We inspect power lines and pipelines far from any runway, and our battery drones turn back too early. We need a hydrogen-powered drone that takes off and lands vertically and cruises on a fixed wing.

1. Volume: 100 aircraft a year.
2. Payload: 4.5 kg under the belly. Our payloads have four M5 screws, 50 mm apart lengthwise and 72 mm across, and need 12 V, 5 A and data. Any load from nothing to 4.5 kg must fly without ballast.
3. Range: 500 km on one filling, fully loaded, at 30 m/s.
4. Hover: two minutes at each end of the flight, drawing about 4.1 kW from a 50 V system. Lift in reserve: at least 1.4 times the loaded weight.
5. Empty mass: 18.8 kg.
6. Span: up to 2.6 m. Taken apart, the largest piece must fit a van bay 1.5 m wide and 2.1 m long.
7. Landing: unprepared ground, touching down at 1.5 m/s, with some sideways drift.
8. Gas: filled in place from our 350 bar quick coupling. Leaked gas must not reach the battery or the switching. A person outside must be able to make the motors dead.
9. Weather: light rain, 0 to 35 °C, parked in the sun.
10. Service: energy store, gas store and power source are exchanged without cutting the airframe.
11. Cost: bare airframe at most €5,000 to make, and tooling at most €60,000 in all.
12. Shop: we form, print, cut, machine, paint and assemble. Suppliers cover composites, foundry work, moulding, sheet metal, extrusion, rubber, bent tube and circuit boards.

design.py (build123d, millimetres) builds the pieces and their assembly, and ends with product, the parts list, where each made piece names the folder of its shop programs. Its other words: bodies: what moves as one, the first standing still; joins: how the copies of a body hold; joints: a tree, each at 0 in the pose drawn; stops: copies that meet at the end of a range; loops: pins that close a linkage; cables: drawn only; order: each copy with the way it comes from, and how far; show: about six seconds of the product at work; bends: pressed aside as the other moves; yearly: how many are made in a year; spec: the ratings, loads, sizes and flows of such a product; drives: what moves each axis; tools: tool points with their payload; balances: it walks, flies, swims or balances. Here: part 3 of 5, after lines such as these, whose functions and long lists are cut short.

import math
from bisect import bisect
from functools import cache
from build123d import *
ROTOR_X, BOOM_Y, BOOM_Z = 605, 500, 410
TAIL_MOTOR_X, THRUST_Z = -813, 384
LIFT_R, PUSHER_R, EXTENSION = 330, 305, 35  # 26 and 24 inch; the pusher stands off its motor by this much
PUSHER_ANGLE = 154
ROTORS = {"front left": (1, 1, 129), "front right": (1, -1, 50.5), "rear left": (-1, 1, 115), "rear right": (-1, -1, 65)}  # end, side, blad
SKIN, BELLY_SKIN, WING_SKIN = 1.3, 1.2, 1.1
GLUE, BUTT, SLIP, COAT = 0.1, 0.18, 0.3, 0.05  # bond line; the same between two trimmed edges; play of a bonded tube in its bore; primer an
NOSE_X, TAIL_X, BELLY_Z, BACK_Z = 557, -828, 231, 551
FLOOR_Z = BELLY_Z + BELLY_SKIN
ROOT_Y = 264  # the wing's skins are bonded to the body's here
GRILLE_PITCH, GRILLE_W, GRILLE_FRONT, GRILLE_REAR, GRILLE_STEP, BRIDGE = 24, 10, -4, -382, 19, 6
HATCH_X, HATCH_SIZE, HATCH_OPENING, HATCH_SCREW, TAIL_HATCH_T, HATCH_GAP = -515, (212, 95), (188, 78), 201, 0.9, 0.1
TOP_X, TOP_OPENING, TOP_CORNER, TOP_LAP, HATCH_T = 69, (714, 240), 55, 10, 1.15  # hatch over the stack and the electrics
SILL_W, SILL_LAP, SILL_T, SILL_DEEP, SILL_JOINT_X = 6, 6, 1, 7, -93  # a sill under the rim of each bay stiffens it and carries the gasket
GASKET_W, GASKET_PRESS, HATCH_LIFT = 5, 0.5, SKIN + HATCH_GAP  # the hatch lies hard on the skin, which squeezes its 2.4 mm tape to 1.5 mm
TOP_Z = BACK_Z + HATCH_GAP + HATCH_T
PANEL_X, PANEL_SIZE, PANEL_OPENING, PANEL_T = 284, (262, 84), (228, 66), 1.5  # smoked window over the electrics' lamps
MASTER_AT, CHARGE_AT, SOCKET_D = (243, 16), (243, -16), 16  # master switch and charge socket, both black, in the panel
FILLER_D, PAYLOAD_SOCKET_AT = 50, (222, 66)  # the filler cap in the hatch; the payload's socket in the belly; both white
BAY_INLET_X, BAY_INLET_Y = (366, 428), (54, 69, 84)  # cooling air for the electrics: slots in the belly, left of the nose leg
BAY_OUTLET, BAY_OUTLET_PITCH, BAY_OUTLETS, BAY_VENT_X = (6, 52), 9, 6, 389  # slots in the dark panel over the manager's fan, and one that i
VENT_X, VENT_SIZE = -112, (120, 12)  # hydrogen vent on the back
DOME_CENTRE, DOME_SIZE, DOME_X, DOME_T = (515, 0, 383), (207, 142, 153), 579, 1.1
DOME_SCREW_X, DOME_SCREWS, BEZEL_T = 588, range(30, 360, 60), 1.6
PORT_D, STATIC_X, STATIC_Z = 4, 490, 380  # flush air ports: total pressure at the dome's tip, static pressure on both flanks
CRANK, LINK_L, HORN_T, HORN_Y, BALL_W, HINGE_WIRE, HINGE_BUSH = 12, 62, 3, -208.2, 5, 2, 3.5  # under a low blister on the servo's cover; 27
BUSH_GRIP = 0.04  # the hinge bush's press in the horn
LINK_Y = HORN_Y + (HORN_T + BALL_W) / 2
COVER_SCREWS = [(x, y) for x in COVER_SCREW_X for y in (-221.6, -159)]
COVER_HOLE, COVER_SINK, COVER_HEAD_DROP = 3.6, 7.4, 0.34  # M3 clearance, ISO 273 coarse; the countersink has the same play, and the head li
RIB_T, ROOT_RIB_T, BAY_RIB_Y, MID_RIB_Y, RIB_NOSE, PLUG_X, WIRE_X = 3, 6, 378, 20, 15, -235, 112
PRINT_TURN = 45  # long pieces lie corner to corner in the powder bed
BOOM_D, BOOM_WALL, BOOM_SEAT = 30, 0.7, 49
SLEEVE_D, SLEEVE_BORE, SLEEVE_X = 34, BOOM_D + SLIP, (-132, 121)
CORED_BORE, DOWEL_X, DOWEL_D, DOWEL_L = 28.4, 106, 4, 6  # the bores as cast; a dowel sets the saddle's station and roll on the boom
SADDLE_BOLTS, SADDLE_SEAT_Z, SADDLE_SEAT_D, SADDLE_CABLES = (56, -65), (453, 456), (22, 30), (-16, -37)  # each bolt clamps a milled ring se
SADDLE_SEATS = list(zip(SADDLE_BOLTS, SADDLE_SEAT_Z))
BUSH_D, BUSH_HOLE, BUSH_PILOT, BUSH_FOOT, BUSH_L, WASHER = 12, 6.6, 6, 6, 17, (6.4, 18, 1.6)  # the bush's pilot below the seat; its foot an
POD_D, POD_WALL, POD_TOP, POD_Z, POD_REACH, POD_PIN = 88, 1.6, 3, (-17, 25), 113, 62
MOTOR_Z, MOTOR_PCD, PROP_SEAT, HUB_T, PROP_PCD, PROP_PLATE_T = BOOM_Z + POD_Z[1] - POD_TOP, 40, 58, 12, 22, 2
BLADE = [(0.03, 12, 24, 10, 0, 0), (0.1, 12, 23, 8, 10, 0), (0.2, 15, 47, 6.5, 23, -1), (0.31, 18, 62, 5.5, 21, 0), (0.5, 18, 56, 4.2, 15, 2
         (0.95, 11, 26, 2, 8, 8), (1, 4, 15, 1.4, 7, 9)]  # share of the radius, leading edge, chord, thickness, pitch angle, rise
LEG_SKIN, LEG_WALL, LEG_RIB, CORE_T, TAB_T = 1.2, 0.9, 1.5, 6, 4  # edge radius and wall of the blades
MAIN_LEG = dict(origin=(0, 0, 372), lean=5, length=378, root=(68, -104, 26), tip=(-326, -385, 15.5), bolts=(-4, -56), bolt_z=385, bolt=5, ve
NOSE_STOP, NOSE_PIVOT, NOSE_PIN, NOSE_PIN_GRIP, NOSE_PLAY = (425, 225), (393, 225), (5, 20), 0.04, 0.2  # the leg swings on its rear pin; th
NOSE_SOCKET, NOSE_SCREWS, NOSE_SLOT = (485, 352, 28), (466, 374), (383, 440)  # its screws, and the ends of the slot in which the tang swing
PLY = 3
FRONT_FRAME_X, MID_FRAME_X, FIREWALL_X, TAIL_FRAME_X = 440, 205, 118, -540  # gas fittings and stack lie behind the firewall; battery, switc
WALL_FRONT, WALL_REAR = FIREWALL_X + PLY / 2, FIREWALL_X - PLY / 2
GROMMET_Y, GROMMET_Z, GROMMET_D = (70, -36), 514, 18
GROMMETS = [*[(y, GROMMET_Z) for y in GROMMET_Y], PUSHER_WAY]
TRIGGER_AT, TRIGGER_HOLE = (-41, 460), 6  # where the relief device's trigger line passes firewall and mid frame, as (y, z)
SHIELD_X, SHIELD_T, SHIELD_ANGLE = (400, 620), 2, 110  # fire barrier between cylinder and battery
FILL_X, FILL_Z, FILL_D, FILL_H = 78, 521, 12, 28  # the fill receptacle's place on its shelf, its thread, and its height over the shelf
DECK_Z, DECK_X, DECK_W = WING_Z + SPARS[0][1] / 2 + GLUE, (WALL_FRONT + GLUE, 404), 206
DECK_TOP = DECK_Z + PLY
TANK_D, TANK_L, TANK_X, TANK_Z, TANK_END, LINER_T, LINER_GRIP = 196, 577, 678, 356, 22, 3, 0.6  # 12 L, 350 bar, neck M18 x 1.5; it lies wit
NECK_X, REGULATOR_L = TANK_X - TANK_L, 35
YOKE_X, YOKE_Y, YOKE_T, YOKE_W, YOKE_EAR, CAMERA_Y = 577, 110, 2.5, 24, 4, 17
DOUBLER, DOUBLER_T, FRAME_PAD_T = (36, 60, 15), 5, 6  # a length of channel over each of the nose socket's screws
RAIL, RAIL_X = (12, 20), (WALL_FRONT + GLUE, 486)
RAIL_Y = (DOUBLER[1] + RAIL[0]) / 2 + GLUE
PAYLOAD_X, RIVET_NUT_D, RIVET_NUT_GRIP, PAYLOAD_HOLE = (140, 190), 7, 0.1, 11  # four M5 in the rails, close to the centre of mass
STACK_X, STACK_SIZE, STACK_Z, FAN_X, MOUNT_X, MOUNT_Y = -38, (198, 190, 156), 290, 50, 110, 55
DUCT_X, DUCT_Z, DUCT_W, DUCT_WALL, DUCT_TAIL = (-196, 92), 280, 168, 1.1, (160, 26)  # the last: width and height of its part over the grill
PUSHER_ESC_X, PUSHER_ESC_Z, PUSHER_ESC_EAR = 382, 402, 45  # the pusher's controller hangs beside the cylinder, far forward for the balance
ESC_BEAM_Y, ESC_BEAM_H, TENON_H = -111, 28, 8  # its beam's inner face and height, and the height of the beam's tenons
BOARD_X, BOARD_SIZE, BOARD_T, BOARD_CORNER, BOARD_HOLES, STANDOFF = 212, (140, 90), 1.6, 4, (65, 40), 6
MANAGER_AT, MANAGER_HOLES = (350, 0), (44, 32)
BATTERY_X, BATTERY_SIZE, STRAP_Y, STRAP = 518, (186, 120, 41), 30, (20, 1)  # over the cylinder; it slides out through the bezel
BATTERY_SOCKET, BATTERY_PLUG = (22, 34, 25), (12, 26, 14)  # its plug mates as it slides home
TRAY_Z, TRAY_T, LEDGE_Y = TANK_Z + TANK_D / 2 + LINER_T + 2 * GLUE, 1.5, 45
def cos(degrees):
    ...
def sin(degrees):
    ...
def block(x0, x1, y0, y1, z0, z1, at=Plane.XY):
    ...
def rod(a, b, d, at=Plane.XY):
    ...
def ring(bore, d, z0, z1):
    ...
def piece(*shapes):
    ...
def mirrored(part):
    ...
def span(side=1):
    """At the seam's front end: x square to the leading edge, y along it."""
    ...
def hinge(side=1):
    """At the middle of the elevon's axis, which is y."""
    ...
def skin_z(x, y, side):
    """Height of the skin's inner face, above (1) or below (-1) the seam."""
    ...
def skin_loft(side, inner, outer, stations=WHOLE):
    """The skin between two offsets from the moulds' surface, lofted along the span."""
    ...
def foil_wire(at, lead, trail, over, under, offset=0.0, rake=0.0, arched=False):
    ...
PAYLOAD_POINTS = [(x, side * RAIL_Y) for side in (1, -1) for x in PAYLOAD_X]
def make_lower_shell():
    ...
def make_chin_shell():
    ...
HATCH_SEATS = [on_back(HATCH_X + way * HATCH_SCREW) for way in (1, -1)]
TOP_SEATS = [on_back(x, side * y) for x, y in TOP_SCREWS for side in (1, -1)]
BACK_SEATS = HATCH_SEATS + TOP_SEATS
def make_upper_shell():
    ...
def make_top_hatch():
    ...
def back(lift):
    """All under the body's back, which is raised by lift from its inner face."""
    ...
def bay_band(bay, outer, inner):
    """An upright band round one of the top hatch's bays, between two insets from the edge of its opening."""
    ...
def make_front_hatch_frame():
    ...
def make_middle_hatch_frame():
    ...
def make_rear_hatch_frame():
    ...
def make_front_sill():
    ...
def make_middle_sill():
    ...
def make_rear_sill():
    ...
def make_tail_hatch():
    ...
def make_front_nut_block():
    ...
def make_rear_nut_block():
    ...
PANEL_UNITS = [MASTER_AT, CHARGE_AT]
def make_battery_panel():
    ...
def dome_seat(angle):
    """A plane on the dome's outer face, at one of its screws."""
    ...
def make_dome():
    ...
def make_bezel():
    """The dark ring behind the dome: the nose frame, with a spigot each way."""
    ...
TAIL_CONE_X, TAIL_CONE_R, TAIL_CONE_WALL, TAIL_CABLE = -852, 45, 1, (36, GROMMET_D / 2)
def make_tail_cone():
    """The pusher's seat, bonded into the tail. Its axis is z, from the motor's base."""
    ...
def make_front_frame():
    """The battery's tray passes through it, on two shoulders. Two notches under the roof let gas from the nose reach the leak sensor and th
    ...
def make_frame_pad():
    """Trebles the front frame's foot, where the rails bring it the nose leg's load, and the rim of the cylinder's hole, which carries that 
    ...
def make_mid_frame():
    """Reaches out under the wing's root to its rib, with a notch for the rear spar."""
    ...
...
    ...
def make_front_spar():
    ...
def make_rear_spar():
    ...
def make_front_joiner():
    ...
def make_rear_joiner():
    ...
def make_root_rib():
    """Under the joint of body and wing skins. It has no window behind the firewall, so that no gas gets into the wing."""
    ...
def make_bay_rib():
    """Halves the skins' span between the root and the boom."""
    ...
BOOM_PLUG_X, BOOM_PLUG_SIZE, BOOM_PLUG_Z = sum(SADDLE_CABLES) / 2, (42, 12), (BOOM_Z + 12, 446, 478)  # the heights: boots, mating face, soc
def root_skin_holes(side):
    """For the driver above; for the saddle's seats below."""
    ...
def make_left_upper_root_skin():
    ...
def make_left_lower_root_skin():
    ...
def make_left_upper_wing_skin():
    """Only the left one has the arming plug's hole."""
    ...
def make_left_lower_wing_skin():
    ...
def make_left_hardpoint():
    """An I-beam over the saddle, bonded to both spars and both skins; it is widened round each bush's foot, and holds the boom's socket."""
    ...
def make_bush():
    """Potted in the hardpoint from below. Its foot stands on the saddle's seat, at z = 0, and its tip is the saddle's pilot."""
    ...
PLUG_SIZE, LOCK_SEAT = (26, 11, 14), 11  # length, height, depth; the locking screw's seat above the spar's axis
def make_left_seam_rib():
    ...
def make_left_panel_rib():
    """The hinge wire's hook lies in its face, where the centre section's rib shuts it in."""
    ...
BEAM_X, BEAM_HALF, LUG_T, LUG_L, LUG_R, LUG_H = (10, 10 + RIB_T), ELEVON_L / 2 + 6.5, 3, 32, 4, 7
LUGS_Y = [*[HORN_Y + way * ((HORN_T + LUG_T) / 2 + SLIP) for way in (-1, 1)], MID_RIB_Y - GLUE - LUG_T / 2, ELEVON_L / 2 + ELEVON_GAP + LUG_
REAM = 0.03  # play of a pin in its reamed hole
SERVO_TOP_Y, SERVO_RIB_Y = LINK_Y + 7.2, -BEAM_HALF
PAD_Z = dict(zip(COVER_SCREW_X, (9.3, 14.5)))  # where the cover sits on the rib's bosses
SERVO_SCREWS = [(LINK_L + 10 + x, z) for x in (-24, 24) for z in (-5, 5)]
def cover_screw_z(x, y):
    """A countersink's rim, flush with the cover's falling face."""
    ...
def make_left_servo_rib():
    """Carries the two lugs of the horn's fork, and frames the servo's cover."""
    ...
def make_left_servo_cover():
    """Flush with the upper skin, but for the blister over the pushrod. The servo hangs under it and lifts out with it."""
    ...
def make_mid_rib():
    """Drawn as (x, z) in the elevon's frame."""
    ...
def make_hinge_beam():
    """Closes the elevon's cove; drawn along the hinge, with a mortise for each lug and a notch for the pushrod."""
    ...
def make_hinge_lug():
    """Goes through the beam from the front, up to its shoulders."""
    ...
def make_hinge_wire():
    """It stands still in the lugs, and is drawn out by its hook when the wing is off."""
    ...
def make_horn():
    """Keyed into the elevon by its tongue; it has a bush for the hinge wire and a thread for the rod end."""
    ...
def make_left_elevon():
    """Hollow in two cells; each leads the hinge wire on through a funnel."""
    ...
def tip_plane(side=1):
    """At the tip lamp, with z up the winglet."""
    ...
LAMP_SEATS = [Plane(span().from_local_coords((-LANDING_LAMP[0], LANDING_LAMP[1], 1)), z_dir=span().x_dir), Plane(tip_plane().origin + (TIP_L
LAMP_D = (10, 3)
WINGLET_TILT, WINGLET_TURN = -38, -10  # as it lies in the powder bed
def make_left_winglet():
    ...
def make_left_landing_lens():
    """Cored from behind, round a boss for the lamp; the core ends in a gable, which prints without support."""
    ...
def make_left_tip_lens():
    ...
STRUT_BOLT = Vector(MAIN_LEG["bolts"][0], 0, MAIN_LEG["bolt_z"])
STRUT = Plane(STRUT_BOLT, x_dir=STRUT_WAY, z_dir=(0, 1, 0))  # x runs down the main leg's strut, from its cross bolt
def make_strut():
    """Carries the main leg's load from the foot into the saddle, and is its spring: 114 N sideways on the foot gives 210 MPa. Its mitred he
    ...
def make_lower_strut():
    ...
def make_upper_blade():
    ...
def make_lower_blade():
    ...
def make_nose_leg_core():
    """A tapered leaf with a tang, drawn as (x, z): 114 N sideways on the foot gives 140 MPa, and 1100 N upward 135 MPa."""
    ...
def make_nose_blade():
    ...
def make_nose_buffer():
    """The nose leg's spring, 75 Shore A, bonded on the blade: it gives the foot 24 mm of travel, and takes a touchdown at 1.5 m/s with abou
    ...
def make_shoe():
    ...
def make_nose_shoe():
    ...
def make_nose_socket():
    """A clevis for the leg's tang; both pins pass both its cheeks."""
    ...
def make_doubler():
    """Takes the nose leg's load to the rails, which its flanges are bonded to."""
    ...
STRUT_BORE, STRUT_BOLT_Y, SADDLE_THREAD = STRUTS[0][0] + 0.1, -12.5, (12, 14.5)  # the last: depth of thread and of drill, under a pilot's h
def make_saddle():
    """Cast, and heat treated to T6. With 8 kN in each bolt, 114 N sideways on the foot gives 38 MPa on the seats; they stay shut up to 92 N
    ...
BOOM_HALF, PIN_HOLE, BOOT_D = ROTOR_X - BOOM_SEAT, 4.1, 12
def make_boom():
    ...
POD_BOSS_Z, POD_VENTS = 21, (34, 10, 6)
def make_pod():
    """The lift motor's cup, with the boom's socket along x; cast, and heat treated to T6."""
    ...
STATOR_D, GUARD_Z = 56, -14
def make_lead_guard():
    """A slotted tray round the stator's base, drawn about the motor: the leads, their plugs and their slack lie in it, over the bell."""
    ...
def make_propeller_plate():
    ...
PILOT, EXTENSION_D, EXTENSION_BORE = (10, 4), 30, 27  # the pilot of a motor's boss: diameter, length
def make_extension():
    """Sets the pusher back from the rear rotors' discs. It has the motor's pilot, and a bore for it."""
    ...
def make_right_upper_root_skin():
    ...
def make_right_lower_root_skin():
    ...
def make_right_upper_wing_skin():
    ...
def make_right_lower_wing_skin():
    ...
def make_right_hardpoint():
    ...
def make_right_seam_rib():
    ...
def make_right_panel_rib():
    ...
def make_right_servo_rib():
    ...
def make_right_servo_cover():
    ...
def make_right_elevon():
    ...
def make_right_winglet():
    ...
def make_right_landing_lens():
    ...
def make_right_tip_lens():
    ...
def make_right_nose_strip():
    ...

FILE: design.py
def make_right_waist_strip():
    return mirrored(make_left_waist_strip())


def make_right_flank_strip():
    return mirrored(make_left_flank_strip())


def make_right_tail_strip():
    return mirrored(make_left_tail_strip())


def make_right_belly_strip():
    return mirrored(make_left_belly_strip())


def make_right_root_lead_strip():
    return mirrored(make_left_root_lead_strip())


def make_right_root_trail_strip():
    return mirrored(make_left_root_trail_strip())


def make_right_wing_lead_strip():
    return mirrored(make_left_wing_lead_strip())


# ================================================================ soft pieces
FILTER_SIZE = (164, 176, 6)


def make_filter():
    with BuildPart() as foam:
        with BuildSketch():
            RectangleRounded(*FILTER_SIZE[:2], 8)
        extrude(amount=FILTER_SIZE[2])
    return foam.part


def make_gasket(bay):
    """Soft foam tape on the sill of one bay, drawn a few tenths into the hatch: about 8 kPa, or 0.04 N a millimetre, at its squeeze of 0.9 mm."""
    edge = (SILL_W - GASKET_W) / 2
    with BuildPart() as gasket:
        add(bay_band(bay, edge, edge + GASKET_W) & back(HATCH_LIFT + GASKET_PRESS))
        add(back(-GLUE), mode=Mode.SUBTRACT)
    return gasket.part


def make_vent_mesh():
    """Under the vent's slot: gas passes it, rain does not."""
    with BuildPart() as mesh:
        with BuildSketch(Plane.XY.offset(490)):
            with Locations((VENT_X, 0)):
                SlotOverall(*[size + 14 for size in VENT_SIZE])
        extrude(amount=80)
        add(skin_loft(1, HATCH_LIFT - 0.5, HATCH_LIFT - GLUE), mode=Mode.INTERSECT)
    return mesh.part


MESH_T, MANAGER_FAN, COLLAR_T = 0.5, (64, 15), 5  # the fan's shroud: width and height


def make_flat_mesh(length, width):
    with BuildPart() as mesh:
        with BuildSketch():
            RectangleRounded(length, width, 6)
        extrude(amount=MESH_T)
    return mesh.part


def make_fan_collar():
    """Seals the manager's fan to the slots in the panel, so that its hot air cannot return to the bay."""
    with BuildPart() as collar:
        with BuildSketch():
            RectangleRounded(MANAGER_FAN[0], MANAGER_FAN[0], 6)
            RectangleRounded(BAY_OUTLET[1] + 2, BAY_OUTLET[1] + 2, 4, mode=Mode.SUBTRACT)
        extrude(amount=COLLAR_T)
    return collar.part


def make_shield(length, lift):
    """A strip of fire barrier over the cylinder, lifted off its wrap; about the cylinder's axis, which is z, with y up."""
    with BuildPart() as shield:
        with BuildSketch(Plane.YZ):
            with Locations((TANK_D / 2 + lift, 0)):
                Rectangle(SHIELD_T, length, align=(Align.MIN, Align.MIN))
        revolve(axis=Axis.Z, revolution_arc=SHIELD_ANGLE)
    return piece(shield.part.rotate(Axis.Z, -SHIELD_ANGLE / 2))


# ================================================================ standard parts
HEADS = {"ISO4762": {3: (5.5, 3, 2.5), 4: (7, 4, 3), 6: (10, 6, 5)}, "ISO7380": {3: (5.7, 1.65, 2), 4: (7.6, 2.2, 2.5), 5: (9.5, 2.75, 3)}, "TAPPING": {2.9: (5.5, 2.4, 1.8)}}
NUTS = {3: (5.5, 2.4, 4), 4: (7, 3.2, 5), 5: (8, 4.7, 6.2)}


def round_about(shape, count, start=0):
    return [shape.rotate(Axis.Z, start + 360 * k / count) for k in range(count)]


@cache
def make_screw(standard, d, length):
    head, high, key = HEADS[standard][d]
    with BuildPart() as screw:
        add([ring(0, d, -length, 0), ring(0, head, 0, high)])
        fillet(screw.faces().sort_by(Axis.Z)[-1].edges(), 0.1 * d if standard == "ISO4762" else 0.8 * high)
        with BuildSketch(Plane.XY.offset(high)):
            RegularPolygon(key / 2, 6, major_radius=False)
        extrude(amount=-0.55 * high, mode=Mode.SUBTRACT)
    return screw.part


def make_countersunk(d, length):
    """ISO 10642."""
    with BuildPart() as screw:
        with BuildSketch(Plane.XZ):
            Polygon((0, 0), (1.12 * d, 0), (d / 2, -0.62 * d), (d / 2, -length), (0, -length), align=None)
        revolve(axis=Axis.Z)
        with BuildSketch():
            RegularPolygon(HEADS["ISO7380"][d][2] / 2, 6, major_radius=False)
        extrude(amount=-0.4 * d, mode=Mode.SUBTRACT)
    return screw.part


def make_nut(d):
    flats, hexagon, high = NUTS[d]
    with BuildPart() as nut:
        with BuildSketch():
            RegularPolygon(flats / 2, 6, major_radius=False)
        extrude(amount=hexagon)
        add(ring(0, flats - 0.5, hexagon, high))
        Hole(d / 2)
    return nut.part


def make_ring(bore, d, z0, z1):
    """An insert, spacer, pin or bearing ring."""
    return piece(ring(bore, d, z0, z1))


# ================================================================ bought units
BEARINGS, TEETH, BELL_Z = (-8, -36), 24, (-42.5, -17)
SHORT_STACK, LONG_STACK = (-35, -20), (-40, -18)  # the teeth of the 7015 and the 7022, in the same bell
TERMINAL = (STATOR_D / 2, 0, -11)


def make_stator(stack):
    """Outrunner, about z; its base's face is z = 0, and its terminals look along x."""
    with BuildPart() as stator:
        add([ring(0, STATOR_D, -7, 0), ring(0, 26, -36, -7), ring(24, 46, *stack), block(12, TERMINAL[0], -8, 8, GUARD_Z, -7)])
        add(round_about(block(22, 33, -1.6, 1.6, *stack) + block(33, 34.8, -3.6, 3.6, *stack), TEETH))
        add([ring(0, 18.5, -36, 0), ring(0, 21, BEARINGS[0], 0), ring(0, 21, BEARINGS[1], BEARINGS[1] + 5)], mode=Mode.SUBTRACT)
        add(round_about(rod((17.5, 0, stack[0]), (17.5, 0, stack[1]), 7), 8), mode=Mode.SUBTRACT)
        add(round_about(rod((MOTOR_PCD / 2, 0, -7), (MOTOR_PCD / 2, 0, 0), 4), 4, 45), mode=Mode.SUBTRACT)
    return stator.part


def make_winding(stack):
    with BuildPart() as winding:
        add(round_about(block(24, 32.8, -3, 3, stack[0] - 2, stack[1] + 2) - block(22, 33, -1.6, 1.6, *stack), TEETH))
        add(ring(48.6, 53, stack[1] + 1, stack[1] + 3))
    return winding.part


def make_rotor(stack):
    with BuildPart() as rotor:
        add([ring(76, 80, *BELL_Z), ring(0, 86, BELL_Z[0] - 4, BELL_Z[0]), ring(0, 30, -PROP_SEAT, BELL_Z[0]), ring(0, PILOT[0], -PROP_SEAT - PILOT[1], -PROP_SEAT)])
        add([ring(0, 12, BELL_Z[0], -3), ring(0, 14.5, -3, -1.5), ring(0, 14.5, BELL_Z[0], BEARINGS[1])])
        add(round_about(block(35.4, 38.5, -3, 3, *stack), 28))
        add(round_about(block(36, 41, -6, 6, BELL_Z[0], BELL_Z[0] + 4), 12), mode=Mode.SUBTRACT)
        add(round_about(rod((PROP_PCD / 2, 0, -PROP_SEAT), (PROP_PCD / 2, 0, -PROP_SEAT + 9), 3), 4, 45), mode=Mode.SUBTRACT)
        add(ring(0, 4, -PROP_SEAT - PILOT[1], -PROP_SEAT + 9), mode=Mode.SUBTRACT)
    return rotor.part


def make_propeller(radius, hand, twist=1, cone=1):
    """Pulls along z; hand 1 turns anticlockwise, seen from there."""
    blade = Solid.make_loft([foil_wire(Plane((share * radius, 0, cone * rise), x_dir=(0, cos(twist * pitch), sin(twist * pitch)), z_dir=(1, 0, 0)), lead, lead - chord, 1.2 * thick, 0.8 * thick)
                             for share, lead, chord, thick, pitch, rise in BLADE])
    with BuildPart() as propeller:
        add([ring(0, 34, -HUB_T / 2, HUB_T / 2), *round_about(blade if hand > 0 else blade.mirror(Plane.XZ), 2)])
        Hole(5.05)
        with PolarLocations(PROP_PCD / 2, 4, 45):
            Hole(1.6)
    return propeller.part


def make_grommet(bore, hole):
    return piece(ring(bore, hole + 0.4, 0, POD_TOP), ring(bore, hole + 5, POD_TOP, POD_TOP + 2))


LIFT_ESC, LIFT_ESC_D = (54, 124, 140), 27.9  # from the motor's axis: its ends, and its harness plug's


def make_lift_controller():
    """The pod's screw draws it against the boom, which cools it. The harness has the slack to draw it out to its plug."""
    with BuildPart() as controller:
        add([rod((LIFT_ESC[0], 0, 0), (LIFT_ESC[1], 0, 0), LIFT_ESC_D), rod((LIFT_ESC[1], 0, 0), (LIFT_ESC[2], 0, 0), 22)])
        add(rod((POD_PIN, 0, 6), (POD_PIN, 0, 15), 4), mode=Mode.SUBTRACT)
    return controller.part


def make_boom_plug():
    """Potted in the saddle's well; its boots line the holes in the boom. It mates as the saddle goes up on its two bushes."""
    (length, width), (low, face, _), foot = BOOM_PLUG_SIZE, BOOM_PLUG_Z, BOOM_Z + BOOM_D / 2 + GLUE
    with BuildPart() as plug:
        for size, z0, z1 in (((length, width + 0.7), foot, face - 0.2), ((length - 5, width - 5), face - 0.2, face + 5)):
            with BuildSketch(Plane.XY.offset(z0)):
                RectangleRounded(*size, 3)
            extrude(amount=z1 - z0)
        chamfer(plug.faces().sort_by(Axis.Z)[-1].edges(), 1)
        add([Pos(x - BOOM_PLUG_X, 0) * ring(0, BOOT_D - 0.2, low, foot) for x in SADDLE_CABLES])
    return plug.part


def make_boom_socket():
    (length, width), (_, face, top) = BOOM_PLUG_SIZE, BOOM_PLUG_Z
    with BuildPart() as socket:
        for size, high, mode in (((length, width), top - face, Mode.ADD), ((length - 4.6, width - 4.6), 5.3, Mode.SUBTRACT)):
            with BuildSketch(Plane.XY.offset(face)):
                RectangleRounded(*size, 3)
            extrude(amount=high, mode=mode)
    return socket.part


def make_strap():
    """Lengthwise round battery and tray."""
    length, high = BATTERY_SIZE[0] + TRAY_T, BATTERY_SIZE[2] + TRAY_T
    with BuildPart() as strap:
        with BuildSketch(Plane.XZ):
            with Locations((BATTERY_X - TRAY_T / 2, TRAY_Z + high / 2)):
                RectangleRounded(length + 2 * STRAP[1], high + 2 * STRAP[1], STRAP[1])
                Rectangle(length, high, mode=Mode.SUBTRACT)
        extrude(amount=STRAP[0] / 2, both=True)
    return strap.part


def make_panel_socket():
    """Sealed; its flange stands on z = 0."""
    return piece((ring(0, SOCKET_D, -16, 0) + ring(0, SOCKET_D + 5, 0, 2)) - ring(0, 10, -8, 2))


def make_socket_cap():
    return piece(ring(0, 11, -3, 2), ring(0, SOCKET_D, 2, 3.2), block(-SOCKET_D / 2 - 7, 0, -3, 3, 2, 3.2))


def make_master_switch():
    """A latching button, sunk in a guard ring; its flange stands on z = 0."""
    return piece((ring(0, SOCKET_D, -20, 0) + ring(0, SOCKET_D + 5, 0, 5)) - ring(12, 14, 1, 5) - ring(0, 12, 3.5, 5))


def make_arming_plug():
    """It closes the main switch's control loop, 5 V and 10 mA. Its grip stands clear of the wing, with a ring outboard for a finger or a lanyard."""
    with BuildPart() as plug:
        add([ring(0, 10, -7.8, 2), ring(0, SOCKET_D, 2, 11), ring(0, SOCKET_D + 4, 11, 16)])
        fillet(plug.faces().sort_by(Axis.Z)[-1].edges(), 2)
        with Locations((20, 0, 13)):
            Torus(13, 1.2)
    return plug.part


def make_filler_cap():
    """Its flange lies on z = 0; the tab lifts it."""
    with BuildPart() as cap:
        add([ring(FILLER_D - 3, FILLER_D + 0.5, -4, 0), ring(0, FILLER_D + 6, 0, 1), block(-FILLER_D / 2 - 14, 0, -7, 7, 0, 1)])
    return cap.part


def make_fill_receptacle():
    """The nipple of a 350 bar quick coupling, with filter and check valve; its hexagon stands on z = 0."""
    with BuildPart() as receptacle:
        with BuildSketch():
            RegularPolygon(8.5, 6, major_radius=False)
        extrude(amount=6)
        add([ring(0, 10, 6, FILL_H), ring(0, FILL_D, -12, 0), ring(0, 9, -24, -12)])
        chamfer(receptacle.faces().sort_by(Axis.Z)[-1].edges(), 1)
        add([ring(8, 11, 14, 17), ring(0, 3, -24, FILL_H)], mode=Mode.SUBTRACT)
    return receptacle.part


def make_air_port():
    """Flush at z = 0, with a flange and a barb inside."""
    seat = -BELLY_SKIN - 0.18
    return piece(ring(1, PORT_D - 0.1, seat, 0), ring(1, 14, seat - 1, seat), ring(1, 2.4, -8, seat - 1))


def make_standoff():
    return piece((ring(0, 6, 0, STANDOFF) + ring(0, 3, -PLY - 4, 0)) - ring(0, 3, 1, STANDOFF))


def make_blanking_screw():
    """Its head fills the hole in the belly, under z = 0."""
    with BuildPart() as screw:
        add([ring(0, PAYLOAD_HOLE - 0.4, -BELLY_SKIN - GLUE, 0), ring(0, 5, 0, 7)])
        add(block(-3.5, 3.5, -0.5, 0.5, -2, -0.6), mode=Mode.SUBTRACT)
    return screw.part


def make_terminal():
    return piece(ring(5.3, 10, 0, 1), block(4, 9, -3, 3, 0, 1), rod((8, 0, 3.5), (18, 0, 3.5), 7))


def make_pole_boot():
    """Pushed down over a pole, its nut and its terminal; it grips the pole's post."""
    return piece((ring(0, 13, -POLE_H + 1, 10) + block(0, 24, -5, 5, -1.5, 8.7)) - ring(0, 9.8, -POLE_H, 0) - ring(0, 10.4, -0.2, 8.5) - block(0, 24, -3.7, 3.7, -1.5, 7.3))


PUSHER_ESC_SIZE, EAR_T = (76, 40, 26), 2


def fins(length, half, z0, z1):
    """The gaps between a heat sink's fins, which run along x."""
    return [block(-length / 2, length / 2, y - 1.4, y + 1.4, z0, z1) for y in range(-half, half + 1, 4)]


def fan(width, z0, z1):
    """A square shroud with its impeller."""
    bore = width - 2 * round(width / 14)
    shroud = block(-width / 2, width / 2, -width / 2, width / 2, z0, z1) - ring(0, bore, z0, z1)
    return [shroud, ring(0, 0.4 * bore, z0, z1 - 2), *round_about(block(0, bore / 2 - 1, -0.8, 0.8, z0 + 2, z1 - 2), 7)]


def make_pusher_controller():
    """Its fan blows through its fins: about 1.15 K/W, so 38 K over the front bay's air at the 33 W that it may lose in cruise."""
    length, width, high = PUSHER_ESC_SIZE
    with BuildPart() as controller:
        add([block(-length / 2, length / 2, -width / 2, width / 2, 0, high), block(-PUSHER_ESC_EAR - 5, PUSHER_ESC_EAR + 5, -6, 6, 0, EAR_T)])
        add([*fins(length, 16, high - 12, high), *[rod((x, 0, 0), (x, 0, EAR_T), 3.2) for x in (PUSHER_ESC_EAR, -PUSHER_ESC_EAR)]], mode=Mode.SUBTRACT)
        add(fan(width, high, high + 10))
    return controller.part


def make_servo():
    """Standard case, 40 x 20 x 38; its output's axis is y."""
    with BuildPart() as servo:
        add([block(-10, 30, 0, 38, -10, 10), block(-17, 37, 10, 12.5, -9, 9)])
        add([rod((0, 0, 0), (0, 6, 0), 6.1), *[rod((x - LINK_L, 9, z), (x - LINK_L, 13, z), 3.2) for x, z in SERVO_SCREWS]], mode=Mode.SUBTRACT)
    return servo.part


def make_servo_crank():
    """An arm, screwed on the servo's spline."""
    face = LINK_Y + BALL_W / 2 - SERVO_TOP_Y
    with BuildPart() as crank:
        with BuildSketch(Plane.XZ.offset(-face)):
            SlotCenterPoint((0, CRANK / 2), (0, CRANK), 7)
            Circle(5)
            with Locations((0, CRANK)):
                Circle(1.5, mode=Mode.SUBTRACT)
        extrude(amount=HORN_T, dir=(0, 1, 0))
        add(rod((0, face, 0), (0, 6, 0), 6))
    return crank.part


def make_pushrod():
    """Along x, with its eyes about z."""
    with BuildPart() as pushrod:
        add([rod((0, 0, 0), (LINK_L, 0, 0), 3), *[rod((x, 0, -2), (x, 0, 2), 7) for x in (0, LINK_L)], *[rod((x, 0, 0), (x + 12, 0, 0), 3.8) for x in (0, LINK_L - 12)]])
        add([rod((x, 0, -3), (x, 0, 3), 5 + REAM) for x in (0, LINK_L)], mode=Mode.SUBTRACT)
    return pushrod.part

def make_seam_plug(tongue):
    """Half of the floating connector: the plug (1) or its socket (-1)."""
    length, height, depth = PLUG_SIZE
    with BuildPart() as plug:
        add(block(-length / 2, length / 2, 0, depth, -height / 2, height / 2))
        add(block(-10, 10, -6, 0, -3, 3)) if tongue > 0 else add(block(-10.1, 10.1, 0, 6.2, -3.1, 3.1), mode=Mode.SUBTRACT)
    return plug.part


def make_lamp(k):
    with BuildPart() as lamp:
        add(ring(0, LAMP_D[k], 0.2, 2 * LAMP_D[k]))
        fillet(lamp.faces().sort_by(Axis.Z)[-1].edges(), 0.4 * LAMP_D[k])
    return lamp.part


def make_tank():
    """Along z from its foot."""
    r, neck = TANK_D / 2, 18
    with BuildPart() as tank:
        for wall, mode in ((0, Mode.ADD), (7, Mode.SUBTRACT)):
            foot, crown, reach = 1.4 * wall, TANK_L - neck - 1.4 * wall, r - TANK_END - wall
            with BuildSketch(Plane.XZ):
                with BuildLine():
                    Line((0, foot), (TANK_END, foot))
                    RadiusArc((TANK_END, foot), (r - wall, foot + reach), -reach)
                    Line((r - wall, foot + reach), (r - wall, crown - reach))
                    RadiusArc((r - wall, crown - reach), (TANK_END, crown), -reach)
                    Polyline((TANK_END, crown), (0, crown), (0, foot))
                make_face()
            revolve(axis=Axis.Z, mode=mode)
        add(ring(0, 34, TANK_L - neck, TANK_L))
        add(ring(0, 18, TANK_L - 40, TANK_L), mode=Mode.SUBTRACT)  # M18 x 1.5
    return tank.part


OUTLET_R, SENSOR_R, FILL_R, RELIEF_R = 37, 48, 50, 34


def make_regulator():
    """Its y looks down. Outlet, transducer, fill port, relief device and the shut-off valve's coil stand round its body, and pass the firewall's hole; the ports are G 1/8."""
    mid = REGULATOR_L / 2
    with BuildPart() as regulator:
        add([ring(0, 18, -20, 0), ring(0, 46, 0, REGULATOR_L)])
        add([rod((0, 0, mid), (x, y, mid), d) for x, y, d in ((OUTLET_R, 0, 11), (-SENSOR_R, 0, 16), (0, -FILL_R, 14), (0, RELIEF_R, 14), (-36, -36, 20))])
        add([ring(0, 4, -20, mid), rod((0, 0, mid), (OUTLET_R, 0, mid), 4)], mode=Mode.SUBTRACT)
    return regulator.part


FOOT_T, VALVE, POLES, POLE_H = 3, (STACK_SIZE[0] / 2, 102, 40), (82, 38), 7


def make_stack():
    """Open-cathode fuel cell: its fans draw the air down through it. Inlet valve at the front, purge valve at the rear."""
    length, width, high = STACK_SIZE
    with BuildPart() as stack:
        add(block(-length / 2, length / 2, -width / 2, width / 2, 0, high))
        add([block(x - 1.5, x + 1.5, -width / 2 + 12, width / 2 - 12, 30, high) for x in range(-72, 73, 12)], mode=Mode.SUBTRACT)
        add([block(*sorted((way * length / 2, way * (MOUNT_X + 7))), y - 7, y + 7, 0, FOOT_T) for way in (1, -1) for y in (MOUNT_Y, -MOUNT_Y)])
        add([rod((x, y, 0), (x, y, FOOT_T), 4.5) for x, y in corners(0, (MOUNT_X, MOUNT_Y))], mode=Mode.SUBTRACT)
        add([rod((length / 2 - 6, y, high), (length / 2 - 6, y, high + rise), d) for y in POLES for d, rise in ((10, POLE_H), (5, POLE_H + 8))])
        for x in (FAN_X, -FAN_X):
            add(rod((x, 0, -14), (x, 0, 0), 96))
            add(Pos(x, 0) * ring(36, 92, -14, 32), mode=Mode.SUBTRACT)
            add([Pos(x, 0) * blade for blade in round_about(block(15, 47, -1, 1, -13, -3), 7)])
        add([block(VALVE[0] - 20, VALVE[0], width / 2, VALVE[1] + 7, VALVE[2] - 12, VALVE[2] + 22), block(-length / 2 - 18, -length / 2, -10, 10, 12, 42)])
    return stack.part


MOUNT_T = STACK_Z - DUCT_Z


def make_mount():
    return piece(ring(0, 12, 0, MOUNT_T), ring(0, 4, -6, MOUNT_T + 10))


def make_case(length, width, high):
    """A boxed unit, standing on z = 0."""
    with BuildPart() as case:
        with BuildSketch():
            RectangleRounded(length, width, 3)
        extrude(amount=high)
        chamfer(case.faces().sort_by(Axis.Z)[-1].edges(), 1)
    return case.part


MANAGER_SIZE, SWITCH_SIZE, AUTOPILOT_SIZE, LIDAR_SIZE = (76, 92, 38), (60, 44, 26), (84, 44, 20), (21, 35, 13)
RADIO_SIZE, BEC_SIZE, SPARE_SIZE, SENSOR_SIZE, CAMERA_SIZE = (34, 56, 12), (34, 60, 14), (24, 40, 10), (18, 18, 10), (42, 22, 14)
SWITCH_AT, AUTOPILOT_AT, GNSS_X = (346, 74), (352, -72), 200
BEC_AT, SPARE_AT, RADIO_AT, AIR_DATA_AT = (88, 482), (124, 462), [(-88, 482), (-126, 462)], (-118, 440)  # on the front frame, as (y, z)
SNIFFER_AT, COMPASS_AT = [(WALL_REAR, -53, 530), (FRONT_FRAME_X - PLY / 2, 0, 536)], (-94, 385)  # under the roof of each bay; on the tail frame


def make_manager():
    """Its fan draws the bay's air in at both ends of its fins, and blows it out through the panel: about 0.7 K/W, so 42 K over that air at the 60 W that it may lose."""
    (length, _, high), (shroud, rise) = MANAGER_SIZE, MANAGER_FAN
    with BuildPart() as manager:
        add([make_case(*MANAGER_SIZE), *[block(-MANAGER_HOLES[0] - 5, MANAGER_HOLES[0] + 5, y - 5, y + 5, 0, EAR_T) for y in (MANAGER_HOLES[1], -MANAGER_HOLES[1])]])
        add([*fins(length, 28, high - 18, high), *[rod((x, y, 0), (x, y, EAR_T), 3.2) for x, y in corners(0, MANAGER_HOLES)]], mode=Mode.SUBTRACT)
        add(fan(shroud, high, high + rise))
    return manager.part


def make_battery():
    with BuildPart() as battery:
        Box(*BATTERY_SIZE, align=(Align.CENTER, Align.CENTER, Align.MIN))
        fillet(battery.edges().filter_by(Axis.X), 4)
        add(Pos(-BATTERY_X, 0, 0) * battery_plug(0))
        chamfer(battery.faces().sort_by(Axis.X)[0].edges(), 1)
    return battery.part


def make_battery_socket():
    _, wide, high = BATTERY_SOCKET
    return piece(block(*BATTERY_SOCKET_X, -wide / 2, wide / 2, GLUE, high) - battery_plug(0.3))


def make_gnss():
    with BuildPart() as puck:
        add(ring(0, 50, 0, 16))
        fillet(puck.faces().sort_by(Axis.Z)[-1].edges(), 5)
    return puck.part


def make_camera():
    high = CAMERA_SIZE[2]
    with BuildPart() as camera:
        add([make_case(*CAMERA_SIZE), ring(0, 14, high, high + 9)])
        add([ring(0, 10, high + 8, high + 9), *[rod((y, 0, 0), (y, 0, 6), 3) for y in (CAMERA_Y, -CAMERA_Y)]], mode=Mode.SUBTRACT)
    return camera.part


# ================================================================ places
SIDES = {"Left": 1, "Right": -1}
PODS = [Plane((end * ROTOR_X, side * BOOM_Y, BOOM_Z), x_dir=(-end, 0, 0), z_dir=(0, 0, 1)).location for end, side, _ in ROTORS.values()]
MOTORS = [*[pod * Pos(0, 0, MOTOR_Z - BOOM_Z) for pod in PODS], Plane((TAIL_MOTOR_X, 0, THRUST_Z), x_dir=(0, 0, 1), z_dir=(1, 0, 0)).location]
SPINNERS = [*[Location((end * ROTOR_X, side * BOOM_Y, MOTOR_Z), (0, 0, angle)) for end, side, angle in ROTORS.values()],
            Plane((TAIL_MOTOR_X, 0, THRUST_Z), x_dir=(0, cos(PUSHER_ANGLE), sin(PUSHER_ANGLE)), z_dir=(1, 0, 0)).location]
HUBS = [place * Pos(0, 0, -PROP_SEAT - HUB_T / 2 - EXTENSION * (k == 4)) for k, place in enumerate(SPINNERS)]
POLE_SEATS = [Location((STACK_X + STACK_SIZE[0] / 2 - 6, y, STACK_Z + STACK_SIZE[2] + POLE_H)) for y in POLES]
WING_HOLES = [(x, side * y, skin_z(x, y, 1)) for side in SIDES.values() for x, y, _ in root_skin_holes(1)]
BOOMS = [Pos(0, side * BOOM_Y, 0) for side in SIDES.values()]
SEAMS = [span(side).location for side in SIDES.values()]
HINGES = [hinge(side).location for side in SIDES.values()]
BOARD_Z, PANEL_Z = DECK_TOP + STANDOFF, TOP_Z + COAT
FRAME_REAR, FRAME_FRONT = FRONT_FRAME_X - PLY / 2, FRONT_FRAME_X + PLY / 2
PANEL_SEATS, PAYLOAD_SEAT = [Pos(*at, PANEL_Z + PANEL_T) for at in PANEL_UNITS], Location((*PAYLOAD_SOCKET_AT, BELLY_Z - COAT), (180, 0, 0))
OUTLET_MESH_X = (MANAGER_AT[0] - MANAGER_FAN[0] / 2, BAY_VENT_X + 8)


def across(x, z=0, y=0, way=1):
    """For a plate or unit drawn as (y, z), standing forward from x, or aft for way -1."""
    return Plane((x, y, z), x_dir=(0, 1, 0), z_dir=(way, 0, 0)).location


def lengthwise(y):
    """For a plate drawn as (x, z), with its left face at y."""
    return Plane((0, y, 0), x_dir=(1, 0, 0), z_dir=(0, -1, 0)).location


ESC_SEAT = lengthwise(ESC_BEAM_Y - PLY) * Pos(PUSHER_ESC_X, PUSHER_ESC_Z, 0)


def pointing(at, way):
    return Plane(at, z_dir=way).location


def on_hinge(side, x, y, z, turn=1):
    """A place in the elevon's frame, mirrored for the right wing; its z looks outboard, or inboard for turn -1."""
    return hinge(side).location * Plane((x, side * y, z), x_dir=(1, 0, 0), z_dir=(0, side * turn, 0)).location


def on_seam(side, x, way=1, along="x"):
    """A place on the wing's seam, with that axis outboard, or inboard for way -1."""
    return span(side).location * Location((x, 0, 0), (0, 0, 90 * side * way - 90 * (along == "y")))


def on_lamp(side, k):
    seat = LAMP_SEATS[k]
    return pointing((seat.origin.X, side * seat.origin.Y, seat.origin.Z), (seat.z_dir.X, side * seat.z_dir.Y, 0))


def servo_place(side):
    return hinge(side).location * Location((LINK_L, side * SERVO_TOP_Y, 0), (90 - 90 * side, 0, 0))


def crank_place(side):
    return hinge(side).location * Location((LINK_L, side * SERVO_TOP_Y, 0), (0, 0, 90 - 90 * side))


if __name__ == "__main__":
    rib, bay_rib, rail, liner, bush, saddle, boom, pod = make_root_rib(), make_bay_rib(), make_rail(), make_tank_liner(), make_bush(), make_saddle(), make_boom(), make_pod()
    strut, lower_strut, upper_blade, lower_blade, foot = make_strut(), make_lower_strut(), make_upper_blade(), make_lower_blade(), make_shoe()
    plate, guard = make_propeller_plate(), make_lead_guard()
    front_joiner, rear_joiner, mid_rib, beam, lug, wedge = make_front_joiner(), make_rear_joiner(), make_mid_rib(), make_hinge_beam(), make_hinge_lug(), make_edge_wedge()
    (long_stator, long_winding, long_rotor), (stator, winding, rotor) = ((make_stator(s), make_winding(s), make_rotor(s)) for s in (LONG_STACK, SHORT_STACK))
    controller, servo, crank, mount, grommet, port = make_lift_controller(), make_servo(), make_servo_crank(), make_mount(), make_grommet(13, GROMMET_D), make_air_port()
    inner_ring, outer_ring, standoff, rivet_nut = make_ring(12, 14.9, 0, 5), make_ring(15.1, 21, 0, 5), make_standoff(), make_ring(5, RIVET_NUT_D + RIVET_NUT_GRIP, 0, 9)
    left_turning, right_turning, radio = make_propeller(LIFT_R, 1), make_propeller(LIFT_R, -1), make_case(*RADIO_SIZE)
    small_insert, insert, small_nut, nut = make_ring(3, 4, -4, 0), make_ring(4, 5, -6, 0), make_nut(3), make_nut(4)
    horn, wire, pushrod, ball, hinge_bush = make_horn(), make_hinge_wire(), make_pushrod(), make_ring(3, 5, 0, BALL_W), make_ring(HINGE_WIRE + REAM, HINGE_BUSH + BUSH_GRIP, 0, HORN_T)
    plug, socket, landing_lamp, tip_lamp = make_seam_plug(1), make_seam_plug(-1), make_lamp(0), make_lamp(1)
    strap, boom_plug, boom_socket, terminal = make_strap(), make_boom_plug(), make_boom_socket(), make_terminal()
    countersunk, blank, blanking_screw, pole_nut, dowel = make_countersunk(3, 10), make_ring(0, 11.4, -2, WING_SKIN + 0.3), make_blanking_screw(), make_nut(5), make_ring(0, DOWEL_D, 0, DOWEL_L)
    doubler, nose_pin, washer, boot = make_doubler(), make_ring(3, NOSE_PIN[0] + NOSE_PIN_GRIP, -NOSE_PIN[1] / 2, NOSE_PIN[1] / 2), make_ring(*WASHER[:2], 0, WASHER[2]), make_pole_boot()
    socket_nut, sniffer = make_ring(SOCKET_D, SOCKET_D + 5, -3, 0), make_case(*SENSOR_SIZE)
    both, flipped = SIDES.values(), Rot(180, 0, 0)
    assembly = Compound(children=[
        Location() * make_lower_shell(),  # Lower shell-1
        Location() * make_chin_shell(),  # Chin shell-1
        Location() * make_upper_shell(),  # Upper shell-1
        Location() * make_tail_hatch(),  # Tail hatch-1
        Location() * make_top_hatch(),  # Top hatch-1
        Location() * make_front_hatch_frame(),  # Front hatch frame-1
        Location() * make_middle_hatch_frame(),  # Middle hatch frame-1
        Location() * make_rear_hatch_frame(),  # Rear hatch frame-1
        Location() * make_front_sill(),  # Front sill-1
        Location() * make_middle_sill(),  # Middle sill-1
        Location() * make_rear_sill(),  # Rear sill-1
        HATCH_SEATS[0].location * make_front_nut_block(),  # Front nut block-1
        HATCH_SEATS[1].location * make_rear_nut_block(),  # Rear nut block-1
        *[seat.location * Pos(0, 0, -0.2) * small_insert for seat in BACK_SEATS],  # Hatch insert
        *[seat.location * Pos(0, 0, HATCH_LIFT + thick) * make_screw("ISO7380", 3, 8) for seats, thick in ((HATCH_SEATS, TAIL_HATCH_T + 2 * COAT), (TOP_SEATS, HATCH_T + COAT)) for seat in seats],  # Hatch screw
        Location() * make_gasket(0),  # Gasket-1
        Location() * make_gasket(1),  # Front gasket-1
        Location() * make_vent_mesh(),  # Vent mesh-1
        Pos(sum(BAY_INLET_X) / 2, BAY_INLET_Y[1], FLOOR_Z) * make_flat_mesh(BAY_INLET_X[1] - BAY_INLET_X[0] + 8, BAY_INLET_Y[2] - BAY_INLET_Y[0] + GRILLE_W + 8),  # Inlet mesh-1
        Pos(sum(OUTLET_MESH_X) / 2, 0, PANEL_Z - MESH_T) * make_flat_mesh(OUTLET_MESH_X[1] - OUTLET_MESH_X[0], MANAGER_FAN[0]),  # Outlet mesh-1
        Pos(FILL_X, 0, PANEL_Z) * make_filler_cap(),  # Filler cap-1
        Pos(PANEL_X, 0, PANEL_Z) * make_battery_panel(),  # Battery panel-1
        Location() * make_left_nose_strip(),  # Left nose strip-1
        Location() * make_right_nose_strip(),  # Right nose strip-1
        Location() * make_left_waist_strip(),  # Left waist strip-1
        Location() * make_right_waist_strip(),  # Right waist strip-1
        Location() * make_left_flank_strip(),  # Left flank strip-1
        Location() * make_right_flank_strip(),  # Right flank strip-1
        Location() * make_left_tail_strip(),  # Left tail strip-1
        Location() * make_right_tail_strip(),  # Right tail strip-1
        Location() * make_left_belly_strip(),  # Left belly strip-1
        Location() * make_right_belly_strip(),  # Right belly strip-1
        Rot(0, 0, -LEAD_TURN) * make_left_root_lead_strip(),  # Left root lead strip-1
        Rot(0, 0, LEAD_TURN) * make_right_root_lead_strip(),  # Right root lead strip-1
        Location() * make_left_root_trail_strip(),  # Left root trail strip-1
        Location() * make_right_root_trail_strip(),  # Right root trail strip-1
        Location() * make_left_wing_lead_strip(),  # Left wing lead strip-1
        Location() * make_right_wing_lead_strip(),  # Right wing lead strip-1
        Location() * make_bezel(),  # Bezel-1
        Location() * make_dome(),  # Dome-1
        *[dome_seat(a).location * Pos(0, 0, -DOME_T - 1.3) * small_insert for a in DOME_SCREWS],  # Dome insert
        *[dome_seat(a).location * make_screw("ISO7380", 3, 6) for a in DOME_SCREWS],  # Dome screw
        MOTORS[4] * make_tail_cone(),  # Tail cone-1
        *[at * grommet for at in (MOTORS[4] * Pos(TAIL_CABLE[0], 0, 0), *[across(WALL_FRONT - POD_TOP, z, y) for y, z in GROMMETS])],  # Grommet
        across(WALL_FRONT - POD_TOP, *TRIGGER_AT[::-1]) * make_grommet(3, TRIGGER_HOLE),  # Trigger grommet-1
        across(FRAME_REAR) * make_front_frame(),  # Front frame-1
        across(FRAME_FRONT + GLUE) * make_frame_pad(),  # Frame pad-1
        lengthwise(ESC_BEAM_Y) * make_controller_beam(),  # Controller beam-1
        across(MID_FRAME_X - PLY / 2) * make_mid_frame(),  # Mid frame-1
        across(WALL_REAR) * make_firewall(),  # Firewall-1
        across(TAIL_FRAME_X - PLY / 2) * make_tail_frame(),  # Tail frame-1
        *[across(x - PLY / 2, TANK_Z) * liner for x in (FRONT_FRAME_X, MID_FRAME_X)],  # Tank liner
        across(WALL_FRONT, TANK_Z) * make_tank_seal(),  # Tank seal-1
        across(TANK_X, TANK_Z) * make_tank_pad(),  # Tank pad-1
        *[Pos(RAIL_X[0], side * RAIL_Y, FLOOR_Z + RAIL[1] / 2 + GLUE) * rail for side in both],  # Rail
        *[Pos(x, y, FLOOR_Z + GLUE) * rivet_nut for x, y in PAYLOAD_POINTS],  # Rivet nut
        *[Pos(x, y, FLOOR_Z + GLUE) * blanking_screw for x, y in PAYLOAD_POINTS],  # Blanking screw
        PAYLOAD_SEAT * make_panel_socket(),  # Payload socket-1
        PAYLOAD_SEAT * make_socket_cap(),  # Payload cap-1
        Pos(0, 0, DECK_Z) * make_deck(),  # Deck-1
        Pos(0, 0, TRAY_Z) * make_battery_tray(),  # Battery tray-1
        Location() * make_duct(),  # Duct-1
        Location() * make_duct_tail(),  # Duct tail-1
        Location() * make_yoke(),  # Yoke-1
        *[across(YOKE_X, TANK_Z, side * YOKE_Y) * insert for side in both],  # Yoke insert
        *[across(YOKE_X + YOKE_EAR, TANK_Z, side * YOKE_Y) * make_screw("ISO4762", 4, 10) for side in both],  # Yoke screw

        Location() * make_front_spar(),  # Front spar-1
        Location() * make_rear_spar(),  # Rear spar-1
        *[lengthwise(side * ROOT_Y + ROOT_RIB_T / 2) * rib for side in both],  # Root rib
        *[lengthwise(side * BAY_RIB_Y + RIB_T / 2) * bay_rib for side in both],  # Bay rib
        Location() * make_left_hardpoint(),  # Left hardpoint-1
        Location() * make_right_hardpoint(),  # Right hardpoint-1
        *[at * Pos(x, 0, z) * bush for at in BOOMS for x, z in SADDLE_SEATS],  # Bush
        *[at * Pos(x, 0, z + BUSH_L) * washer for at in BOOMS for x, z in SADDLE_SEATS],  # Bush washer
        SEAMS[0] * make_left_seam_rib(),  # Left seam rib-1
        SEAMS[1] * make_right_seam_rib(),  # Right seam rib-1
        *[Pos(lock_axis(side) - (0, 0, 16)) * flipped * insert for side in both],  # Lock insert
        *[Pos(lock_axis(side) + (0, 0, LOCK_SEAT)) * make_screw("ISO4762", 4, 25) for side in both],  # Lock screw
        *[on_seam(side, PLUG_X, -1, "y") * socket for side in both],  # Seam socket
        Location() * make_left_upper_root_skin(),  # Left upper root skin-1
        Location() * make_left_lower_root_skin(),  # Left lower root skin-1
        Location() * make_right_upper_root_skin(),  # Right upper root skin-1
        Location() * make_right_lower_root_skin(),  # Right lower root skin-1
        *[Pos(at) * blank for at in WING_HOLES],  # Blanking plug

        *[on_seam(side, spar_x(0)) * front_joiner for side in both],  # Front joiner
        *[on_seam(side, spar_x(1)) * rear_joiner for side in both],  # Rear joiner

        SEAMS[0] * make_left_panel_rib(),  # Left panel rib-1
        SEAMS[1] * make_right_panel_rib(),  # Right panel rib-1
        HINGES[0] * make_left_servo_rib(),  # Left servo rib-1
        HINGES[1] * make_right_servo_rib(),  # Right servo rib-1
        HINGES[0] * make_left_servo_cover(),  # Left servo cover-1
        HINGES[1] * make_right_servo_cover(),  # Right servo cover-1
        *[at * Pos(x, side * y, PAD_Z[x]) * small_insert for at, side in zip(HINGES, both) for x, y in COVER_SCREWS],  # Cover insert
        *[at * Pos(x, side * y, cover_screw_z(x, y) - COVER_HEAD_DROP) * countersunk for at, side in zip(HINGES, both) for x, y in COVER_SCREWS],  # Cover screw
        *[at * lengthwise(side * (MID_RIB_Y + RIB_T / 2) + RIB_T / 2) * mid_rib for at, side in zip(HINGES, both)],  # Mid rib
        *[on_seam(side, PLUG_X, 1, "y") * plug for side in both],  # Seam plug
        Location() * make_left_upper_wing_skin(),  # Left upper wing skin-1
        Location() * make_left_lower_wing_skin(),  # Left lower wing skin-1
        Location() * make_right_upper_wing_skin(),  # Right upper wing skin-1
        Location() * make_right_lower_wing_skin(),  # Right lower wing skin-1
        Rot(-WINGLET_TILT, 0, -WINGLET_TURN) * make_left_winglet(),  # Left winglet-1
        Rot(WINGLET_TILT, 0, WINGLET_TURN) * make_right_winglet(),  # Right winglet-1
        SEAMS[0] * make_left_landing_lens(),  # Left landing lens-1
        SEAMS[1] * make_right_landing_lens(),  # Right landing lens-1
        tip_plane(1).location * make_left_tip_lens(),  # Left tip lens-1
        tip_plane(-1).location * make_right_tip_lens(),  # Right tip lens-1
        *[on_lamp(side, 0) * landing_lamp for side in both],  # Landing lamp
        *[on_lamp(side, 1) * tip_lamp for side in both],  # Tip lamp
        *[at * Plane((BEAM_X[side < 0], 0, 0), x_dir=(0, side, 0), z_dir=(side, 0, 0)).location * beam for at, side in zip(HINGES, both)],  # Hinge beam
        *[at * lengthwise(side * y + LUG_T / 2) * lug for at, side in zip(HINGES, both) for y in LUGS_Y],  # Hinge lug
        *[at * Pos(0, end * WEDGE_Y, 0) * wedge for at in HINGES for end in both],  # Edge wedge
        HINGES[0] * Rot(0, 0, -PRINT_TURN) * make_left_elevon(),  # Left elevon-1
        HINGES[1] * Rot(0, 0, PRINT_TURN) * make_right_elevon(),  # Right elevon-1
        *[at * lengthwise(side * HORN_Y + HORN_T / 2) * horn for at, side in zip(HINGES, both)],  # Horn
        *[on_hinge(side, 0, HORN_Y - HORN_T / 2, 0) * hinge_bush for side in both],  # Hinge bush
        *[at * Rot(90 - 90 * side, 0, 0) * wire for at, side in zip(HINGES, both)],  # Hinge wire
        *[on_hinge(side, 0, LINK_Y, CRANK) * pushrod for side in both],  # Pushrod
        *[on_hinge(side, x, LINK_Y - BALL_W / 2, CRANK) * ball for side in both for x in (0, LINK_L)],  # Rod ball
        *[on_hinge(side, x, LINK_Y + way * BALL_W / 2, CRANK, way) * make_screw("ISO7380", 3, 8) for side in both for x, way in ((0, 1), (LINK_L, -1))],  # Rod screw
        *[servo_place(side) * servo for side in both],  # Servo
        *[crank_place(side) * crank for side in both],  # Servo crank
        *[on_hinge(side, x, SERVO_TOP_Y + 10, z, -1) * make_screw("TAPPING", 2.9, 9.5) for side in both for x, z in SERVO_SCREWS],  # Servo screw

        *[at * saddle for at in BOOMS],  # Saddle
        *[at * Pos(x, 0, z + BUSH_L + WASHER[2]) * make_screw("ISO4762", 6, 35) for at in BOOMS for x, z in SADDLE_SEATS],  # Saddle bolt
        *[at * Pos(0, 0, BOOM_Z) * boom for at in BOOMS],  # Boom
        *[at * Pos(DOWEL_X, 0, BOOM_Z + SLEEVE_D / 2 - DOWEL_L) * dowel for at in BOOMS],  # Dowel
        *[at * pod for at in PODS],  # Pod
        *[at * Pos(POD_PIN, 0, POD_BOSS_Z) * make_screw("ISO7380", 4, 12) for at in PODS],  # Pod screw
        *[at * Pos(0, 0, (BOOM_D - LIFT_ESC_D) / 2 - BOOM_WALL) * controller for at in PODS],  # Lift controller
        *[at * Pos(BOOM_PLUG_X, 0, 0) * boom_plug for at in BOOMS],  # Boom plug
        *[at * Pos(BOOM_PLUG_X, 0, 0) * boom_socket for at in BOOMS],  # Boom socket
        *[at * guard for at in MOTORS[:4]],  # Lead guard
        *[at * long_stator for at in MOTORS[:2]],  # Front stator
        *[at * long_winding for at in MOTORS[:2]],  # Front winding
        *[at * Pos(0, 0, z) * outer_ring for at in MOTORS[:2] for z in BEARINGS],  # Front outer ring
        *[at * Pos(0, 0, z) * inner_ring for at in MOTORS[:2] for z in BEARINGS],  # Front inner ring
        *[at * long_rotor for at in SPINNERS[:2]],  # Front rotor
        *[at * stator for at in MOTORS[2:4]],  # Rear stator
        *[at * winding for at in MOTORS[2:4]],  # Rear winding
        *[at * Pos(0, 0, z) * outer_ring for at in MOTORS[2:4] for z in BEARINGS],  # Rear outer ring
        *[at * Pos(0, 0, z) * inner_ring for at in MOTORS[2:4] for z in BEARINGS],  # Rear inner ring
        *[at * rotor for at in SPINNERS[2:4]],  # Rear rotor
        MOTORS[4] * long_stator,  # Pusher stator-1
        MOTORS[4] * long_winding,  # Pusher winding-1
        *[MOTORS[4] * Pos(0, 0, z) * outer_ring for z in BEARINGS],  # Pusher outer ring
        *[MOTORS[4] * Pos(0, 0, z) * inner_ring for z in BEARINGS],  # Pusher inner ring
        SPINNERS[4] * long_rotor,  # Pusher rotor-1
        *[at * Rot(0, 0, a) * Pos(MOTOR_PCD / 2, 0, POD_TOP) * make_screw("ISO7380", 4, 8) for at in MOTORS for a in range(45, 360, 90)],  # Motor screw
        *[HUBS[k] * left_turning for k in (1, 2)],  # CCW propeller
        *[HUBS[k] * right_turning for k in (0, 3)],  # CW propeller
        SPINNERS[4] * Pos(0, 0, -PROP_SEAT) * make_extension(),  # Extension-1
        HUBS[4] * make_propeller(PUSHER_R, -1, 1.5, 0),  # Pusher propeller-1
        *[at * Pos(0, 0, -HUB_T / 2 - PROP_PLATE_T) * plate for at in HUBS],  # Propeller plate
        *[at * Rot(0, 0, a) * Pos(PROP_PCD / 2, 0, -HUB_T / 2 - PROP_PLATE_T) * flipped * make_screw("ISO7380", 3, 20) for at in HUBS[:4] for a in range(45, 360, 90)],  # Propeller screw
        *[at * Pos(0, 0, -HUB_T / 2 - PROP_PLATE_T) * flipped * make_screw("ISO7380", 4, 20) for at in HUBS[:4]],  # Hub screw
        *[HUBS[4] * Rot(0, 0, a) * Pos(PROP_PCD / 2, 0, -HUB_T / 2 - PROP_PLATE_T) * flipped * make_screw("ISO4762", 3, 55) for a in range(45, 360, 90)],  # Pusher screw
        ESC_SEAT * make_pusher_controller(),  # Pusher controller-1
        *[ESC_SEAT * Pos(way * PUSHER_ESC_EAR, 0, -PLY) * flipped * make_screw("ISO7380", 3, 10) for way in both],  # Controller screw
        *[ESC_SEAT * Pos(way * PUSHER_ESC_EAR, 0, EAR_T) * small_nut for way in both],  # Controller nut

        *[at * STRUT.location * strut for at in BOOMS],  # Strut
        *[at * STRUT.location * lower_strut for at in BOOMS],  # Lower strut
        *[at * upper_blade for at in BOOMS],  # Upper blade
        *[at * STRUT.location * lower_blade for at in BOOMS],  # Lower blade
        *[at * foot for at in BOOMS],  # Shoe
        *[at * pointing(STRUT_BOLT + (0, STRUT_BOLT_Y + 0.05, 0), (0, -1, 0)) * make_countersunk(5, 25) for at in BOOMS],  # Strut bolt
        *[at * pointing((MAIN_LEG["bolts"][1], -TAB_T / 2, MAIN_LEG["bolt_z"]), (0, -1, 0)) * make_screw("ISO7380", 5, 10) for at in BOOMS],  # Leg bolt
        Location() * make_nose_socket(),  # Nose socket-1
        *[Pos(x, 0, FLOOR_Z) * doubler for x in NOSE_SCREWS],  # Doubler
        *[Pos(x, 0, FLOOR_Z + DOUBLER_T) * make_screw("ISO7380", 4, 16) for x in NOSE_SCREWS],  # Socket screw
        lengthwise(CORE_T / 2) * make_nose_leg_core(),  # Nose leg core-1
        Location() * make_nose_blade(),  # Nose blade-1
        Location() * make_nose_shoe(),  # Nose shoe-1
        Location() * make_nose_buffer(),  # Nose buffer-1
        *[pointing((x, 0, z), (0, 1, 0)) * nose_pin for x, z in (NOSE_STOP, NOSE_PIVOT)],  # Nose leg pin

        across(TANK_X, TANK_Z, way=-1) * make_tank(),  # Tank-1
        across(NECK_X, TANK_Z, way=-1) * make_regulator(),  # Regulator-1
        across(FRAME_FRONT + 1.5, TANK_Z) * make_shield(SHIELD_X[1] - FRAME_FRONT - 1.5, GLUE),  # Tank shield-1
        across(SHIELD_X[0], TANK_Z) * make_shield(FRAME_REAR - SHIELD_X[0], LINER_T - SHIELD_T),  # Shield skirt-1
        Location() * make_fill_bracket(),  # Fill bracket-1
        Pos(FILL_X, 0, FILL_Z) * make_fill_receptacle(),  # Fill receptacle-1
        Pos(FILL_X, 0, FILL_Z - 3) * make_ring(FILL_D, FILL_D + 6, -4, 0),  # Fill nut-1
        Pos(STACK_X, 0, STACK_Z) * make_stack(),  # Fuel cell-1
        *[at * terminal for at in POLE_SEATS],  # Ring terminal
        *[at * Pos(0, 0, 1) * pole_nut for at in POLE_SEATS],  # Pole nut
        *[at * boot for at in POLE_SEATS],  # Pole boot
